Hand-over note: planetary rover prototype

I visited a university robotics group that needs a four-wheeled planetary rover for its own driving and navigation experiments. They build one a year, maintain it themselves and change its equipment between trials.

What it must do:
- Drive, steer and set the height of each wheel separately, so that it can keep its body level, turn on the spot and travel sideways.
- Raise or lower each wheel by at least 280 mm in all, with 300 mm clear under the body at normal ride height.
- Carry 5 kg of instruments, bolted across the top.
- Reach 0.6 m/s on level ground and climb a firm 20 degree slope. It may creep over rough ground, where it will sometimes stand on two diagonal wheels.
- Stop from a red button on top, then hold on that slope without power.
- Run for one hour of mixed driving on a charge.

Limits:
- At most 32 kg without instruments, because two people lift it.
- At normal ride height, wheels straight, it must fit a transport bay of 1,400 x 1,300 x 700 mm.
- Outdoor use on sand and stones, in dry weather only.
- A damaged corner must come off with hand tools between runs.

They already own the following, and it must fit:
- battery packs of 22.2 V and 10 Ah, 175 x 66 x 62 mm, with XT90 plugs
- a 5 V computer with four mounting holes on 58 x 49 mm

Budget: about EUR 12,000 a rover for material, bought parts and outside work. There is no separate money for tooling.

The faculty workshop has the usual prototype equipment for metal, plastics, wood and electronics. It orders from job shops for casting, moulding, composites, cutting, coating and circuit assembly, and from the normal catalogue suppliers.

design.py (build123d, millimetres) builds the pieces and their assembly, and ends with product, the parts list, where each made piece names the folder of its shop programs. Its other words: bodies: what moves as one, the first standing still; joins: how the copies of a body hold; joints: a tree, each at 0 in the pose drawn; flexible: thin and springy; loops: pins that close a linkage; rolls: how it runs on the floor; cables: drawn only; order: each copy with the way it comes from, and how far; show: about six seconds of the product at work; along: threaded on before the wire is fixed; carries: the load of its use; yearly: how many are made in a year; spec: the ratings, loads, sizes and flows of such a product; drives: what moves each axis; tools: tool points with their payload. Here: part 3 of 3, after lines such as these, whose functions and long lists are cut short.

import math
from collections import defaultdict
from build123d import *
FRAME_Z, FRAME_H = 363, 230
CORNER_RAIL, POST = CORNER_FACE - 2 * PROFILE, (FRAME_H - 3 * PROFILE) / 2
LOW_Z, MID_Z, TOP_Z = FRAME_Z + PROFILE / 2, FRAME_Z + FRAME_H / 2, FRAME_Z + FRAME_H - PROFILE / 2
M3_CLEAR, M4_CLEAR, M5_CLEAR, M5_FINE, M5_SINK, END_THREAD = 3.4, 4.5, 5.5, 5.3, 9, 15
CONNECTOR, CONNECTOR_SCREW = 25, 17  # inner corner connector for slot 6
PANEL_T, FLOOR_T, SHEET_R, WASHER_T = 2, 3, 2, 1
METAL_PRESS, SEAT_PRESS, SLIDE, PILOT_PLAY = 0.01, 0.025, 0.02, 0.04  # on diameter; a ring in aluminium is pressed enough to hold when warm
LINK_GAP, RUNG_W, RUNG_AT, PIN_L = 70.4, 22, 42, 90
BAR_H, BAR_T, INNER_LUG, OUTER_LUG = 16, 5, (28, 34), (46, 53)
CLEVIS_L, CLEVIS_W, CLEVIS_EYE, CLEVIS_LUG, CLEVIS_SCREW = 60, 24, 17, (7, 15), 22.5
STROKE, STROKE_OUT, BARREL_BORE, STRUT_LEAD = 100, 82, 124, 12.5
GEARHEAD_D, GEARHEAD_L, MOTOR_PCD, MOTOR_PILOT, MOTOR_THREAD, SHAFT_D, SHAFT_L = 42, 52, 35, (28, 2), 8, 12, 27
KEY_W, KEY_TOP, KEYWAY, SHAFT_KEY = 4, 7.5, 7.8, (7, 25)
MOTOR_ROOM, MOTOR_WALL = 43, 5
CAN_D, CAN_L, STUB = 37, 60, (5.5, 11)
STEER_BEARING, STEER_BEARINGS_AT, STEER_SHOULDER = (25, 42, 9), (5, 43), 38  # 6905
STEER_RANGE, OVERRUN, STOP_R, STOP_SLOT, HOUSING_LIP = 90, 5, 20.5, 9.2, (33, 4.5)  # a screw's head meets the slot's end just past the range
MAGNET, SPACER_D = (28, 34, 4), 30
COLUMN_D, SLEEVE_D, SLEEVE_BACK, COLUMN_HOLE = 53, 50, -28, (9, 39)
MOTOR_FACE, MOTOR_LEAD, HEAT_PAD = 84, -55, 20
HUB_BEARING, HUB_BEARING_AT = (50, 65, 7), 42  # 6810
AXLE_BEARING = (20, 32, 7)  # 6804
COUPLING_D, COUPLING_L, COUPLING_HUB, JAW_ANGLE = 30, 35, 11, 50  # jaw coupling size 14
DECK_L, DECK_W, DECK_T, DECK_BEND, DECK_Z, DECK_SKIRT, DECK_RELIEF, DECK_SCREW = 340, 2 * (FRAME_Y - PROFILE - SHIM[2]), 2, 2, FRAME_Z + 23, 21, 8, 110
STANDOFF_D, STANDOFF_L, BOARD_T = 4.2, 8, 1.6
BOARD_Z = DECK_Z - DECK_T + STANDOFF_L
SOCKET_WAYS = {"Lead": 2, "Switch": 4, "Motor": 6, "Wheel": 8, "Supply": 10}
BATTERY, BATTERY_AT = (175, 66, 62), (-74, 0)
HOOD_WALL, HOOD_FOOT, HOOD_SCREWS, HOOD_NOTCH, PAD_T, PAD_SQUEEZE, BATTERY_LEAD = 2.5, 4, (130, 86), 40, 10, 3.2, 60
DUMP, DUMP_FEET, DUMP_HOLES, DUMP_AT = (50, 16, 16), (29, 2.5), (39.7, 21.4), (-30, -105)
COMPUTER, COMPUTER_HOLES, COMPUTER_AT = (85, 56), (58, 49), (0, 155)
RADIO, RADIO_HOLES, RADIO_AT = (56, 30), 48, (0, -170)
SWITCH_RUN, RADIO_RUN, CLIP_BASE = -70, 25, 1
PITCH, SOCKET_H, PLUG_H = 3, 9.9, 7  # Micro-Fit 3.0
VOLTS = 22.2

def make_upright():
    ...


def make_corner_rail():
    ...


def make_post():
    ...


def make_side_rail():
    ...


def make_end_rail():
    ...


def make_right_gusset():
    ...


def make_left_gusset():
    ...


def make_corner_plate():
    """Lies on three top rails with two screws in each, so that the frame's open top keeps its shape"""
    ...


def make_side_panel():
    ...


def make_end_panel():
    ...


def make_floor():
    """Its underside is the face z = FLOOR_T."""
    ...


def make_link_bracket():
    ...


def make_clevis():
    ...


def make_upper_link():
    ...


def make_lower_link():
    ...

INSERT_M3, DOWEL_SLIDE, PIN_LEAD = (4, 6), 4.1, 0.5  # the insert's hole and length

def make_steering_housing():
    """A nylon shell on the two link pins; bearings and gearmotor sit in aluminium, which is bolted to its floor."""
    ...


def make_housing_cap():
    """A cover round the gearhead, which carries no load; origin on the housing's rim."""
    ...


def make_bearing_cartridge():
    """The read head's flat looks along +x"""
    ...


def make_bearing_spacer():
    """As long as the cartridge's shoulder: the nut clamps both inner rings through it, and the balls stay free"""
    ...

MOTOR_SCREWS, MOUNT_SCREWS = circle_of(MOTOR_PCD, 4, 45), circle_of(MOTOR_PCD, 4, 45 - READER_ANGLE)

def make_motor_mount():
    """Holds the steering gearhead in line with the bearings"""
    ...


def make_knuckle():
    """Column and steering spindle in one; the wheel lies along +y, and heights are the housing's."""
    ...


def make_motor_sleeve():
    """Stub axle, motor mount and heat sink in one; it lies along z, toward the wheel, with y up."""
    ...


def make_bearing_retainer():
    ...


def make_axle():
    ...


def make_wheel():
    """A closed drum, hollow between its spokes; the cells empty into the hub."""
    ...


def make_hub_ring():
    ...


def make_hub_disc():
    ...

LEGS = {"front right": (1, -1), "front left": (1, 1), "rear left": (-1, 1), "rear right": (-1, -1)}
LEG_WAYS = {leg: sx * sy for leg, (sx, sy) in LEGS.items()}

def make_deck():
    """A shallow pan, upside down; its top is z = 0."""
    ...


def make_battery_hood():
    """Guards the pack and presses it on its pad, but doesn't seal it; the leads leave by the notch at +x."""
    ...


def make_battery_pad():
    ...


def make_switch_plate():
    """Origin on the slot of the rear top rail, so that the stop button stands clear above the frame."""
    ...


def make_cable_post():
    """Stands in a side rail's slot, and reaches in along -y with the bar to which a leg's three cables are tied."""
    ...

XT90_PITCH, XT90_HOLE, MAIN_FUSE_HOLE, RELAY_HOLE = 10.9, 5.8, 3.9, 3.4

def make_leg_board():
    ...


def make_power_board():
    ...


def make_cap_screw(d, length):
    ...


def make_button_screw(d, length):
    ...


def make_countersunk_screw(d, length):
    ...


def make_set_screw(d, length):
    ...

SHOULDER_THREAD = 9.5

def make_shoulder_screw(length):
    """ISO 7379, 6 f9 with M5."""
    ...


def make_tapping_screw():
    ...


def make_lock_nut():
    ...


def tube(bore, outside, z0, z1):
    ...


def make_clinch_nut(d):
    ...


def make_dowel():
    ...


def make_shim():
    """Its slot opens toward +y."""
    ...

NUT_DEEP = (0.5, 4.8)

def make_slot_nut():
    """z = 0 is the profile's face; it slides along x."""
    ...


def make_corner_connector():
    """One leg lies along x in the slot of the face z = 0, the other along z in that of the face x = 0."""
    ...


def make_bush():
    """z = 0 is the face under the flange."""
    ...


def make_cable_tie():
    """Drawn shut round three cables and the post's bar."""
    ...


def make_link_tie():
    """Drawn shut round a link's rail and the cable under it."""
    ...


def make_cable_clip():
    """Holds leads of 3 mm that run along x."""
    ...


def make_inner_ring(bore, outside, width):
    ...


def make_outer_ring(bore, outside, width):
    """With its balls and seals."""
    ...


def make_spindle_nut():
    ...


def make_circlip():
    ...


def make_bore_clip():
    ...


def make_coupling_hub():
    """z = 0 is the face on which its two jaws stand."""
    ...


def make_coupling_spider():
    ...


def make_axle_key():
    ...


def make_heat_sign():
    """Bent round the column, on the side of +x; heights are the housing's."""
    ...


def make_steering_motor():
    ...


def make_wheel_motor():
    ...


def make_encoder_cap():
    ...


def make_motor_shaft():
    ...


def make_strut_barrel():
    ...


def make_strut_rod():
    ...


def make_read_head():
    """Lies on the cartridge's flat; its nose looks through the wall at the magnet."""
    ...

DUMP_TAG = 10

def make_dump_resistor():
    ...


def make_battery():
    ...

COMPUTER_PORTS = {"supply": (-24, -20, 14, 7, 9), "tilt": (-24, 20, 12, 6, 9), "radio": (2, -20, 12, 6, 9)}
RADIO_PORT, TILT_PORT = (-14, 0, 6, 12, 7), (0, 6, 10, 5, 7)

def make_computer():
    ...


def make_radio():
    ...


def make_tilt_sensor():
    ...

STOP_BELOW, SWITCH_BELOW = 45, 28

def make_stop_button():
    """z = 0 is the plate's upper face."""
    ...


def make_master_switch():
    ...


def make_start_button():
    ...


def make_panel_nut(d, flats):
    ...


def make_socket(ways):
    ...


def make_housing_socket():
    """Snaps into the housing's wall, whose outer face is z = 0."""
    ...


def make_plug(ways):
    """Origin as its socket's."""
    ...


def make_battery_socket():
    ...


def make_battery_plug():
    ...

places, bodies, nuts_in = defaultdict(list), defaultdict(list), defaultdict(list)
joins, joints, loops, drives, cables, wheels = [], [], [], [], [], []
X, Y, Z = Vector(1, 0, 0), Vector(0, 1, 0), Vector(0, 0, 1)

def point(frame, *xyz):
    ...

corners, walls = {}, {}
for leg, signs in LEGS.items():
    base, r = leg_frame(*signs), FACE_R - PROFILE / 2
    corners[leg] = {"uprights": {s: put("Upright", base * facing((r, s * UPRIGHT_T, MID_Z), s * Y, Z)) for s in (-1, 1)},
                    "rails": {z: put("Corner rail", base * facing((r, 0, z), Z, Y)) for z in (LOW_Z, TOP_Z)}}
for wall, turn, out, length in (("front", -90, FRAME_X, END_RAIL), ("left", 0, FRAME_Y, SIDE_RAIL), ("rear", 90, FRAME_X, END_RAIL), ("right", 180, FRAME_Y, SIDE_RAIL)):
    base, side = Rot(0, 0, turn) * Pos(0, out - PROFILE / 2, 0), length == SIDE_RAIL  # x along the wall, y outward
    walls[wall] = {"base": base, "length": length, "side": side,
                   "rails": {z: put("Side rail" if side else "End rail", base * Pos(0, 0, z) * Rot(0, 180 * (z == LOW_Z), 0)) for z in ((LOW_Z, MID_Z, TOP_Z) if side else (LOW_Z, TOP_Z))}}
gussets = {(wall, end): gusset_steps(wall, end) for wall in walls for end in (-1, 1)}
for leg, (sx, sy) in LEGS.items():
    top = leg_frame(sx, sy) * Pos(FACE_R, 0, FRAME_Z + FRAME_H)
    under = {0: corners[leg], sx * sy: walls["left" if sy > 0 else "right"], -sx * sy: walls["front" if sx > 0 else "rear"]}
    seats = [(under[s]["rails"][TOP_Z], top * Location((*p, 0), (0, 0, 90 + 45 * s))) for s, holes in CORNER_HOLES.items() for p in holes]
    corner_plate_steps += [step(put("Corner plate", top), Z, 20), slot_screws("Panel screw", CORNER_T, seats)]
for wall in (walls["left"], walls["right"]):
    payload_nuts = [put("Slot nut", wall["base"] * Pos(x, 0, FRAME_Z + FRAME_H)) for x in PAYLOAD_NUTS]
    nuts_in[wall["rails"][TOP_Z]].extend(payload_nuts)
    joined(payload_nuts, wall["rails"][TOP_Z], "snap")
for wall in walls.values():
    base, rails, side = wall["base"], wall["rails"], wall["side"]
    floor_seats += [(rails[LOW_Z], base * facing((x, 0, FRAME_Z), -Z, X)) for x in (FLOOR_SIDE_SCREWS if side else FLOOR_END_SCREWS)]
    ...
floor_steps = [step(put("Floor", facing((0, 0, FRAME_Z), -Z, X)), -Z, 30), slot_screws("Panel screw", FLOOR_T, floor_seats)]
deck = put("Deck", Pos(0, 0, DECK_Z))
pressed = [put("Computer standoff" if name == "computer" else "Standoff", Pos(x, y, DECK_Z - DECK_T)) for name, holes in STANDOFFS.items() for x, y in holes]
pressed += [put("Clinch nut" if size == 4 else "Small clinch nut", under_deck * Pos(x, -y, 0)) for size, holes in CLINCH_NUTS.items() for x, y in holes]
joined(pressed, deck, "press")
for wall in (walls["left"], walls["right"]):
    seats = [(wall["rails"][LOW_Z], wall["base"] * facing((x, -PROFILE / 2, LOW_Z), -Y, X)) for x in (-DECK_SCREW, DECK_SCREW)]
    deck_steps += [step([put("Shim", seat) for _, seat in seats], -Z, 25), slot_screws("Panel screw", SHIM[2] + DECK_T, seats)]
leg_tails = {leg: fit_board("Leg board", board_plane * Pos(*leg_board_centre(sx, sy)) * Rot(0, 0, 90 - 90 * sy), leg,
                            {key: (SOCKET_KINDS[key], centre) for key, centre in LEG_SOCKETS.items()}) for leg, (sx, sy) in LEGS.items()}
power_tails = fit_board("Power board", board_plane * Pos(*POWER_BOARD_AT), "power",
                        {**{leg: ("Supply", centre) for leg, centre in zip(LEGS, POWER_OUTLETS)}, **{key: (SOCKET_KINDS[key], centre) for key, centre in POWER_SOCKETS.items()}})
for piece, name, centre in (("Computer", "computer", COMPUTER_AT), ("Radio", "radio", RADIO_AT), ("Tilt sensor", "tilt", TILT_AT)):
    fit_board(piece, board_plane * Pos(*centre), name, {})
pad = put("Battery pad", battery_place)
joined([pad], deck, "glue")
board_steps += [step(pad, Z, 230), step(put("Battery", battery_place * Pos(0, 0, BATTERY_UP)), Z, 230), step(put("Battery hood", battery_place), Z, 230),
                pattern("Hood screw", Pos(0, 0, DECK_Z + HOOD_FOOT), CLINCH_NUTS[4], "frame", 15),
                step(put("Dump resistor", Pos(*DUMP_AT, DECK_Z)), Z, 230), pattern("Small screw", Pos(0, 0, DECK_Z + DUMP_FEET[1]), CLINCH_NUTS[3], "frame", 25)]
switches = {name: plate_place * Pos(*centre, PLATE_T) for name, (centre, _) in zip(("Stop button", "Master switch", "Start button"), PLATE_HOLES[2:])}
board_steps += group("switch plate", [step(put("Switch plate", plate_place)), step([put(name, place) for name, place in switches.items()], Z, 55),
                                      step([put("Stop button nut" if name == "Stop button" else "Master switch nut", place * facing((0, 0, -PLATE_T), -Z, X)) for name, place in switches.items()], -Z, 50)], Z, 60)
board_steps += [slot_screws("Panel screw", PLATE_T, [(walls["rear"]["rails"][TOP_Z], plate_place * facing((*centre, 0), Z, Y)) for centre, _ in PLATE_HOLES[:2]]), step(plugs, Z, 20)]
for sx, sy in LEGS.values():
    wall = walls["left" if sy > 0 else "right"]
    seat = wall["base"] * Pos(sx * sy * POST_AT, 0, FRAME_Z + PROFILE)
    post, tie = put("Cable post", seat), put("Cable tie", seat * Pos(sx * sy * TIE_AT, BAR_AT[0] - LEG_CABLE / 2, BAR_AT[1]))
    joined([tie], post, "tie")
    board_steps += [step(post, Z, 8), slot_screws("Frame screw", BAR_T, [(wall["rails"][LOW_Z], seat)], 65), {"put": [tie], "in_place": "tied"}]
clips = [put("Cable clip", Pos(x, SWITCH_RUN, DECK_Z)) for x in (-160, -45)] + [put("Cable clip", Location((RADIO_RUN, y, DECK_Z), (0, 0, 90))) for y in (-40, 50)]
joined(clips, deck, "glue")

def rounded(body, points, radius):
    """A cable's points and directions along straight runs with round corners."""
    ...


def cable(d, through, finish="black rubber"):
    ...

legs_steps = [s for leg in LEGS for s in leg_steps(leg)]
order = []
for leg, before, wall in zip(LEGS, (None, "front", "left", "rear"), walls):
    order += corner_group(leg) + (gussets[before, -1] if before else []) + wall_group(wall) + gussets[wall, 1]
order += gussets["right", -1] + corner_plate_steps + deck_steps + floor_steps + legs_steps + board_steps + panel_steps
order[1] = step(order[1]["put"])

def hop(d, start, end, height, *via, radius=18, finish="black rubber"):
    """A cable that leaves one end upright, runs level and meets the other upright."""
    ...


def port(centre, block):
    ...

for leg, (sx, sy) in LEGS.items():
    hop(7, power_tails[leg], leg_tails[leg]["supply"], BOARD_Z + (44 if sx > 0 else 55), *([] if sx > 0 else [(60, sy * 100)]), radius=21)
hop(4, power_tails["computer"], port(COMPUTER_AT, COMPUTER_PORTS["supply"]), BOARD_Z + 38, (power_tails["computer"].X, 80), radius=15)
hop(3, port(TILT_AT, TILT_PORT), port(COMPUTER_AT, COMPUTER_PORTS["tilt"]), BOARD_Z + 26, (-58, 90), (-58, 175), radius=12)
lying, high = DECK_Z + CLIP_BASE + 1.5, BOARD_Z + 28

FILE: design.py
start, end = port(RADIO_AT, RADIO_PORT), port(COMPUTER_AT, COMPUTER_PORTS["radio"])
cable(3, rounded("frame", [start, (start.X, start.Y, high), (RADIO_RUN, -145, high), (RADIO_RUN, -110, lying), (RADIO_RUN, 80, lying), (RADIO_RUN, 110, high), (end.X, end.Y, high), end], 12))
battery_end = Vector(BATTERY_AT[0] + BATTERY[0] / 2, BATTERY_AT[1], DECK_Z + BATTERY_LEAD)
for d, across, end, finish in ((5, XT90_PITCH / 2, power_tails["battery"] + Y * XT90_PITCH / 2, "#b01010 plastic"), (5, -XT90_PITCH / 2, power_tails["battery"] - Y * XT90_PITCH / 2, "black plastic"),
                               (2.5, -14, power_tails["thermistor"], "black rubber")):
    start = battery_end + Y * across
    cable(d, rounded("frame", [start, (end.X, end.Y, start.Z), end], 16), finish)
for s in (-1, 1):
    tag, end, y = Vector(DUMP_AT[0] + s * (DUMP[0] / 2 + DUMP_TAG), DUMP_AT[1], DECK_Z + DUMP[2] / 2), power_tails["dump"] - Y * s * PITCH / 2, DUMP_AT[1] + 8 - 2 * s
    hop(2, tag, end, high + 4 - 2 * s, (tag.X + 20, y), (end.X, y), radius=8)
# one 2-core lead runs to the master switch and one to the start button; the stop button is wired between the two
for k, name in enumerate(("Master switch", "Start button")):
    start, end, y, over = point(switches[name], 0, 0, -SWITCH_BELOW), power_tails["switches"] + X * (3 * k - 1.5), SWITCH_RUN + 1.5 - 3 * k, BOARD_Z + 34 + 4 * k
    cable(3, rounded("frame", [start, (start.X, start.Y, lying), (-200, y, lying), (0, y, lying), (25, y, over), (end.X, end.Y, over), end], 12))
    hop(1.6, start - X * 3, point(switches["Stop button"], 0, 4 - 8 * k, -STOP_BELOW), start.Z - 30, radius=8)


def copies(piece, shape):
    return [place * shape for place in places[piece]]


if __name__ == "__main__":
    assembly = Compound(children=[
        *copies("Upright", make_upright()),  # Upright
        *copies("Corner rail", make_corner_rail()),  # Corner rail
        *copies("Side rail", make_side_rail()),  # Side rail
        *copies("End rail", make_end_rail()),  # End rail
        *copies("Post", make_post()),  # Post
        *copies("Right gusset", make_right_gusset()),  # Right gusset
        *copies("Left gusset", make_left_gusset()),  # Left gusset
        *copies("Corner plate", make_corner_plate()),  # Corner plate
        *copies("Side panel", make_side_panel()),  # Side panel
        *copies("End panel", make_end_panel()),  # End panel
        *copies("Floor", make_floor()),  # Floor
        *copies("Link bracket", make_link_bracket()),  # Link bracket
        *copies("Clevis", make_clevis()),  # Clevis
        *copies("Upper link", make_upper_link()),  # Upper link
        *copies("Lower link", make_lower_link()),  # Lower link
        *copies("Steering housing", make_steering_housing()),  # Steering housing
        *copies("Housing cap", make_housing_cap()),  # Housing cap
        *copies("Bearing cartridge", make_bearing_cartridge()),  # Bearing cartridge
        *copies("Bearing spacer", make_bearing_spacer()),  # Bearing spacer
        *copies("Motor mount", make_motor_mount()),  # Motor mount
        *copies("Knuckle", make_knuckle()),  # Knuckle
        *copies("Motor sleeve", make_motor_sleeve()),  # Motor sleeve
        *copies("Axle", make_axle()),  # Axle
        *copies("Bearing retainer", make_bearing_retainer()),  # Bearing retainer
        *copies("Wheel", make_wheel()),  # Wheel
        *copies("Hub ring", make_hub_ring()),  # Hub ring
        *copies("Hub disc", make_hub_disc()),  # Hub disc
        *copies("Deck", make_deck()),  # Deck
        *copies("Battery hood", make_battery_hood()),  # Battery hood
        *copies("Battery pad", make_battery_pad()),  # Battery pad
        *copies("Switch plate", make_switch_plate()),  # Switch plate
        *copies("Cable post", make_cable_post()),  # Cable post
        *copies("Leg board", make_leg_board()),  # Leg board
        *copies("Power board", make_power_board()),  # Power board
        *copies("Strut barrel", make_strut_barrel()),  # Strut barrel
        *copies("Strut rod", make_strut_rod()),  # Strut rod
        *copies("Steering motor", make_steering_motor()),  # Steering motor
        *copies("Steering motor shaft", make_motor_shaft()),  # Steering motor shaft
        *copies("Wheel motor", make_wheel_motor()),  # Wheel motor
        *copies("Wheel motor shaft", make_motor_shaft()),  # Wheel motor shaft
        *copies("Wheel encoder cap", make_encoder_cap()),  # Wheel encoder cap
        *copies("Steering bearing inner ring", make_inner_ring(*STEER_BEARING)),  # Steering bearing inner ring
        *copies("Steering bearing outer ring", make_outer_ring(*STEER_BEARING)),  # Steering bearing outer ring
        *copies("Hub bearing inner ring", make_inner_ring(*HUB_BEARING)),  # Hub bearing inner ring
        *copies("Hub bearing outer ring", make_outer_ring(*HUB_BEARING)),  # Hub bearing outer ring
        *copies("Axle bearing inner ring", make_inner_ring(*AXLE_BEARING)),  # Axle bearing inner ring
        *copies("Axle bearing outer ring", make_outer_ring(*AXLE_BEARING)),  # Axle bearing outer ring
        *copies("Spindle nut", make_spindle_nut()),  # Spindle nut
        *copies("Circlip", make_circlip()),  # Circlip
        *copies("Bore circlip", make_bore_clip()),  # Bore circlip

        *copies("Coupling hub", make_coupling_hub()),  # Coupling hub
        *copies("Coupling spider", make_coupling_spider()),  # Coupling spider
        *copies("Axle key", make_axle_key()),  # Axle key
        *copies("Heat pad", tube(CAN_D + PILOT_PLAY, MOTOR_ROOM, SLEEVE_BACK + 1, SLEEVE_BACK + 1 + HEAT_PAD)),  # Heat pad
        *copies("Heat sign", make_heat_sign()),  # Heat sign
        *copies("Bush", make_bush()),  # Bush
        *copies("Cable tie", make_cable_tie()),  # Cable tie
        *copies("Link tie", make_link_tie()),  # Link tie
        *copies("Cable clip", make_cable_clip()),  # Cable clip
        *copies("Encoder magnet", tube(*MAGNET[:2], 0, MAGNET[2])),  # Encoder magnet
        *copies("Read head", make_read_head()),  # Read head
        *copies("Battery", make_battery()),  # Battery
        *copies("Dump resistor", make_dump_resistor()),  # Dump resistor
        *copies("Computer", make_computer()),  # Computer
        *copies("Radio", make_radio()),  # Radio
        *copies("Tilt sensor", make_tilt_sensor()),  # Tilt sensor
        *copies("Stop button", make_stop_button()),  # Stop button
        *copies("Stop button nut", make_panel_nut(22, 27)),  # Stop button nut
        *copies("Master switch", make_master_switch()),  # Master switch
        *copies("Master switch nut", make_panel_nut(12, 15)),  # Master switch nut
        *copies("Start button", make_start_button()),  # Start button
        *copies("Lead socket", make_socket(SOCKET_WAYS["Lead"])),  # Lead socket
        *copies("Lead plug", make_plug(SOCKET_WAYS["Lead"])),  # Lead plug
        *copies("Switch socket", make_socket(SOCKET_WAYS["Switch"])),  # Switch socket
        *copies("Switch plug", make_plug(SOCKET_WAYS["Switch"])),  # Switch plug
        *copies("Motor socket", make_socket(SOCKET_WAYS["Motor"])),  # Motor socket
        *copies("Motor plug", make_plug(SOCKET_WAYS["Motor"])),  # Motor plug
        *copies("Wheel socket", make_socket(SOCKET_WAYS["Wheel"])),  # Wheel socket
        *copies("Wheel plug", make_plug(SOCKET_WAYS["Wheel"])),  # Wheel plug
        *copies("Supply socket", make_socket(SOCKET_WAYS["Supply"])),  # Supply socket
        *copies("Supply plug", make_plug(SOCKET_WAYS["Supply"])),  # Supply plug
        *copies("Housing socket", make_housing_socket()),  # Housing socket
        *copies("Battery socket", make_battery_socket()),  # Battery socket
        *copies("Battery plug", make_battery_plug()),  # Battery plug
        *copies("Slot nut", make_slot_nut()),  # Slot nut
        *copies("Corner connector", make_corner_connector()),  # Corner connector
        *copies("Connector screw", make_set_screw(5, 6)),  # Connector screw
        *copies("Rail screw", make_cap_screw(5, 25)),  # Rail screw
        *copies("Frame screw", make_button_screw(5, 10)),  # Frame screw
        *copies("Panel screw", make_button_screw(5, 8)),  # Panel screw
        *copies("Clevis screw", make_button_screw(5, 12)),  # Clevis screw
        *copies("Bracket bolt", make_button_screw(5, 35)),  # Bracket bolt
        *copies("Link pin", make_shoulder_screw(PIN_L)),  # Link pin
        *copies("Pivot bolt", make_shoulder_screw(OUTER_LUG[1] - INNER_LUG[0])),  # Pivot bolt
        *copies("Strut bolt", make_shoulder_screw(2 * CLEVIS_LUG[1])),  # Strut bolt
        *copies("Lock nut", make_lock_nut()),  # Lock nut
        *copies("Washer", tube(5.3, 10, 0, WASHER_T)),  # Washer
        *copies("Shim", make_shim()),  # Shim
        *copies("Stop screw", make_cap_screw(5, 8)),  # Stop screw
        *copies("Motor screw", make_button_screw(4, 10)),  # Motor screw
        *copies("Mount screw", make_cap_screw(3, 14)),  # Mount screw
        *copies("Dowel", make_dowel()),  # Dowel
        *copies("Read head screw", make_cap_screw(2.5, 5)),  # Read head screw
        *copies("Small screw", make_button_screw(3, 6)),  # Small screw
        *copies("Hub screw", make_countersunk_screw(3, 12)),  # Hub screw
        *copies("Set screw", make_set_screw(4, 6)),  # Set screw
        *copies("Tapping screw", make_tapping_screw()),  # Tapping screw
        *copies("Insert M3", tube(3, INSERT_M3[0], -INSERT_M3[1], 0)),  # Insert M3
        *copies("Standoff", tube(3, STANDOFF_D, 0, STANDOFF_L)),  # Standoff
        *copies("Computer standoff", tube(2.5, STANDOFF_D, 0, STANDOFF_L)),  # Computer standoff
        *copies("Clinch nut", make_clinch_nut(4)),  # Clinch nut
        *copies("Small clinch nut", make_clinch_nut(3)),  # Small clinch nut
        *copies("Board screw", make_button_screw(3, 6)),  # Board screw
        *copies("Computer screw", make_cap_screw(2.5, 6)),  # Computer screw
        *copies("Hood screw", make_cap_screw(4, 10)),  # Hood screw
    ])


def made(name, material, finish, **more):
    return {name: {"folder": name.lower().replace(" ", "_"), "material": material, "finish": finish, **more}}


def thread(male, d, pitch, start, end):
    return {"male": male, "d": d, "pitch": pitch, "from": list(start), "to": list(end)}


def end_threads(length):
    return [thread(False, 5, 0.8, (s * length / 2, 0, 0), (s * (length / 2 - END_THREAD), 0, 0)) for s in (-1, 1)]


def bought(what, finish, material=None, grams=None, threads=None):
    return {key: value for key, value in {"bought": what, "finish": finish, "material": material, "grams": grams, "threads": threads}.items() if value}


PROFILE_ALLOY, PLATE_ALLOY, SHEET_ALLOY, STRONG_ALLOY = "aluminium 6063-T6", "aluminium 6061-T6", "aluminium 5052-H32", "aluminium 7075-T6"
BRIGHT, DARK, GREY, OPAL, RED, BLACK, STEEL = "aluminium", "#55575a paint", "#b4b4b4 plastic", "#d2d2d2 plastic", "#b80c10 plastic", "blackened steel", "stainless steel"
ACTUATOR = f"in-line linear actuator 24 V 1000 N, stroke {STROKE}, 8 mm/s, self-locking lead screw, limit switches, potentiometer, IP54"
GEARHEAD = "42 mm planetary gearhead for 15 N m (22 momentary)"
STEERING_GEARMOTOR = f"DC motor 24 V 25 W with {GEARHEAD}, 308:1"
WHEEL_GEARMOTOR = f"DC motor 24 V 50 W with {GEARHEAD}, 71:1, power-off brake 0.12 N m, Hall encoder and thermistor"
FACE_THREADS = [thread(False, 4, 0.7, (x, y, 0), (x, y, -MOTOR_THREAD)) for x, y in MOTOR_SCREWS]
SWITCH_THREAD = [thread(True, 12, 1, (0, 0, -2), (0, 0, -12))]
PAYLOAD_RAILS = [walls[name]["rails"][TOP_Z] for name in ("left", "right")]

product = {
    "name": "Four-wheeled planetary rover with lifting legs",
    "yearly": 1,
    "pieces": {
        **made("Upright", PROFILE_ALLOY, BRIGHT), **made("Corner rail", PROFILE_ALLOY, BRIGHT, threads=end_threads(CORNER_RAIL)),
        **made("Side rail", PROFILE_ALLOY, BRIGHT), **made("End rail", PROFILE_ALLOY, BRIGHT), **made("Post", PROFILE_ALLOY, BRIGHT, threads=end_threads(POST)),
        **made("Right gusset", SHEET_ALLOY, DARK), **made("Left gusset", SHEET_ALLOY, DARK), **made("Corner plate", SHEET_ALLOY, BRIGHT),
        **made("Side panel", "acrylic", OPAL), **made("End panel", "acrylic", OPAL), **made("Floor", "PC", OPAL),  # all three are translucent
        **made("Link bracket", STRONG_ALLOY, DARK), **made("Clevis", STRONG_ALLOY, DARK),
        **made("Upper link", STRONG_ALLOY, BRIGHT), **made("Lower link", STRONG_ALLOY, BRIGHT),
        **made("Steering housing", "PA12", GREY), **made("Housing cap", "PA12", GREY),
        **made("Bearing cartridge", PLATE_ALLOY, BRIGHT), **made("Bearing spacer", PLATE_ALLOY, BRIGHT), **made("Motor mount", PLATE_ALLOY, BRIGHT),
        **made("Knuckle", PLATE_ALLOY, BRIGHT), **made("Motor sleeve", PLATE_ALLOY, BRIGHT), **made("Axle", STRONG_ALLOY, BRIGHT), **made("Bearing retainer", PLATE_ALLOY, BRIGHT),
        **made("Wheel", "PA12", RED), **made("Hub ring", PLATE_ALLOY, BRIGHT), **made("Hub disc", PLATE_ALLOY, BRIGHT),
        **made("Deck", SHEET_ALLOY, BRIGHT), **made("Battery hood", "PA12", "dark grey plastic"), **made("Battery pad", "foam", "black foam"), **made("Switch plate", SHEET_ALLOY, BRIGHT),
        **made("Cable post", "PA12", "dark grey plastic"),
        **made("Leg board", "FR4", "green plastic"), **made("Power board", "FR4", "green plastic"),
        "Strut barrel": bought(ACTUATOR, BRIGHT, "aluminium", 480), "Strut rod": bought(ACTUATOR, STEEL, "stainless steel", 170),
        "Steering motor": bought(STEERING_GEARMOTOR, DARK, "steel", 620, FACE_THREADS), "Steering motor shaft": bought(STEERING_GEARMOTOR, STEEL, "steel", 35),
        "Wheel motor": bought(WHEEL_GEARMOTOR, "#8e9093 paint", "steel", 770, FACE_THREADS), "Wheel motor shaft": bought(WHEEL_GEARMOTOR, STEEL, "steel", 35),
        "Wheel encoder cap": bought(WHEEL_GEARMOTOR, "#55575a plastic", "ABS", 4),
        "Steering bearing inner ring": bought("ball bearing 6905-2RS 25 x 42 x 9", STEEL, "bearing steel", 14),
        "Steering bearing outer ring": bought("ball bearing 6905-2RS 25 x 42 x 9", STEEL, "bearing steel", 28),
        "Hub bearing inner ring": bought("ball bearing 6810-2RS 50 x 65 x 7", STEEL, "bearing steel", 19),
        "Hub bearing outer ring": bought("ball bearing 6810-2RS 50 x 65 x 7", STEEL, "bearing steel", 33),
        "Axle bearing inner ring": bought("BEARING 6804", STEEL), "Axle bearing outer ring": bought("BEARING 6804", STEEL),
        "Spindle nut": bought("slotted nut KM5 M25x1.5", "zinc steel", "steel", 26, [thread(False, 25, 1.5, (0, 0, 0), (0, 0, 7))]),
        "Circlip": {**bought("circlip DIN 471 20 x 1.2", BLACK, "spring steel", 1.3), "flexible": True},
        "Bore circlip": {**bought("circlip DIN 472 32 x 1.2", BLACK, "spring steel", 2.2), "flexible": True},
        "Coupling hub": bought("jaw coupling hub size 14, bore 12 with keyway", BRIGHT, "aluminium", 23, [thread(False, 4, 0.7, (COUPLING_D / 2, 0, -COUPLING_HUB / 2), (KEYWAY, 0, -COUPLING_HUB / 2))]),
        "Coupling spider": bought("jaw coupling spider size 14, 98 Shore A, 12.5 N m", "red plastic", "TPU", 5),
        "Axle key": bought("parallel key DIN 6885 AB 4 x 4 x 10", STEEL, "steel", 1.2),
        "Heat pad": bought("self-adhesive silicone gap pad 3 W/mK, 120 x 20 x 3.5", "#8e9093 rubber", "silicone", 20),
        "Heat sign": bought("self-adhesive hot-surface sign ISO 7010 W017 on aluminium foil, 30 x 30", "#f2b800 paint", "aluminium", 0.5),
        "Bush": bought("flanged polymer plain bush 6 x 8 x 10", "dark grey plastic", "acetal (POM)", 0.4),
        **{name: {**bought("nylon cable tie 2.5 x 100", "black plastic", "PA6", 0.2), "flexible": True} for name in ("Cable tie", "Link tie")},
        "Cable clip": bought("self-adhesive nylon cable clip", "black plastic", "PA6", 0.4),
        "Encoder magnet": bought("diametric ring magnet 34 x 28 x 4", "nickel", "neodymium", 9),
        "Read head": bought("off-axis absolute magnetic encoder head 5 V", "black plastic", "PA6", 4),
        "Battery": bought("lithium-polymer battery 6S 22.2 V 10 Ah with 50 A balancing and protection board and thermistor", "#3a4a66 plastic", "lithium polymer", 1400),
        "Dump resistor": bought("aluminium-housed resistor 10 ohm, rated 50 W", "gold", "aluminium", 29),
        "Computer": bought("single-board computer with CAN interface 5 V 6 W", "green plastic", "FR4", 70),
        "Radio": bought("433 MHz radio modem 5 V 0.5 W with antenna", "black plastic", "FR4", 25),
        "Tilt sensor": bought("tilt sensor module (IMU) 5 V 0.1 W", "blue plastic", "FR4", 4),
        "Stop button": bought("latching emergency stop button 22 mm, normally closed, 24 V 3 A", "red plastic", "PA6", 45, [thread(True, 22, 1.5, (0, 0, -2), (0, 0, -14))]),
        "Stop button nut": bought("panel nut M22x1.5", "black plastic", "PA6", 2, [thread(False, 22, 1.5, (0, 0, 0), (0, 0, 4))]),
        "Master switch": bought("key switch 12 mm 24 V 4 A", "nickel", "zinc", 18, SWITCH_THREAD),
        "Start button": bought("push button 12 mm, normally open, 24 V 2 A", "nickel", "brass", 12, SWITCH_THREAD),
        "Master switch nut": bought("panel nut M12x1", "nickel", "brass", 3, [thread(False, 12, 1, (0, 0, 0), (0, 0, 4))]),
        **{f"{kind} {half}": bought(f"Micro-Fit 3.0 {ways}-way {what} 8.5 A", "black plastic", "PA6", ways / 4)
           for kind, ways in SOCKET_WAYS.items() for half, what in (("socket", "board connector"), ("plug", "cable connector"))},
        "Housing socket": bought("Micro-Fit 3.0 6-way panel connector 8.5 A", "black plastic", "PA6", 2),
        "Battery socket": bought("XT90 board connector 45 A, 90 A peak", "yellow plastic", "PA6", 7), "Battery plug": bought("XT90 cable plug 45 A, 90 A peak", "yellow plastic", "PA6", 8),
        "Slot nut": bought("T-slot nut M5 with spring ball, for slot 6", "zinc steel", "steel", 2.2, [thread(False, 5, 0.8, (0, 0, -NUT_DEEP[0]), (0, 0, -NUT_DEEP[1]))]),
        "Corner connector": bought("inner corner connector 25 x 25 for slot 6, M5", "zinc steel", "steel", 11,
                                   [thread(False, 5, 0.8, (CONNECTOR_SCREW, 0, -NUT_DEEP[0]), (CONNECTOR_SCREW, 0, -NUT_DEEP[1])), thread(False, 5, 0.8, (-NUT_DEEP[0], 0, CONNECTOR_SCREW), (-NUT_DEEP[1], 0, CONNECTOR_SCREW))]),
        "Connector screw": bought("ISO4026 M5x6", BLACK),
        "Rail screw": bought("ISO4762 M5x25", STEEL), "Frame screw": bought("ISO7380 M5x10", BLACK), "Panel screw": bought("ISO7380 M5x8", STEEL),
        "Clevis screw": bought("ISO7380 M5x12", BLACK), "Bracket bolt": bought("ISO7380 M5x35", BLACK),
        **{name: bought(f"shoulder screw ISO 7379 6 x {length}, M5", BLACK, "alloy steel", length / 4 + 3, [thread(True, 5, 0.8, (0, 0, -length), (0, 0, -length - SHOULDER_THREAD))])
           for name, length in (("Link pin", PIN_L), ("Pivot bolt", OUTER_LUG[1] - INNER_LUG[0]), ("Strut bolt", 2 * CLEVIS_LUG[1]))},
        "Lock nut": bought("ISO7040 M5", BLACK), "Washer": bought("ISO7089 M5", STEEL), "Shim": bought("slotted shim for M5, 12 x 16 x 1", STEEL, "stainless steel", 1.1),
        "Stop screw": bought("ISO4762 M5x8", STEEL), "Motor screw": bought("ISO7380 M4x10", STEEL), "Mount screw": bought("ISO4762 M3x14", STEEL), "Dowel": bought("ISO2338 4x20", STEEL),
        "Read head screw": bought("ISO4762 M2.5x5", STEEL), "Small screw": bought("ISO7380 M3x6", STEEL), "Hub screw": bought("ISO10642 M3x12", BLACK), "Set screw": bought("ISO4026 M4x6", BLACK),
        "Tapping screw": bought("TAPPING 2.9x9.5", STEEL), "Insert M3": bought("INSERT M3x6", "brass"), "Small clinch nut": bought("CLINCH M3", "zinc steel"),
        "Standoff": bought("STANDOFF M3x8", "zinc steel"), "Computer standoff": bought("STANDOFF M2.5x8", "zinc steel"), "Clinch nut": bought("CLINCH M4", "zinc steel"),
        "Board screw": bought("ISO7380 M3x6", STEEL), "Computer screw": bought("ISO4762 M2.5x6", STEEL), "Hood screw": bought("ISO4762 M4x10", STEEL),
    },
    "bodies": dict(bodies),
    "joins": joins,  # the spindle nuts, the set screws and the screws of motors and hubs are also set with thread locker
    "joints": joints,
    "loops": loops,
    "drives": drives,
    "rolls": {"along": [1, 0, 0], "wheels": wheels},
    "tools": [{"on": PAYLOAD_RAILS[0], "at": [0, 0, FRAME_Z + FRAME_H], "payload_kg": 5}],  # a payload is bolted across both top rails
    "carries": [{"on": PAYLOAD_RAILS, "newtons": 50}],
    "cables": cables,
    "order": order,
    "show": [{"move": {"roll": 800, **{f"{leg} lift": 14 for leg in LEGS}}, "seconds": 2.8},
             {"move": {f"{leg} steering": 52 * -sign for leg, sign in LEG_WAYS.items()}, "seconds": 0.7},
             {"move": {f"{leg} steering": STEER_RANGE * -sign for leg, sign in LEG_WAYS.items()}, "seconds": 0.5},
             {"move": {f"{leg} steering": 0 for leg in LEGS}, "seconds": 1.2},
             {"move": {"roll": 0, **{f"{leg} lift": 0 for leg in LEGS}}, "seconds": 2.8}],
    "spec": {"grams": 25000, "volts": VOLTS, "run_hours": 1},
}
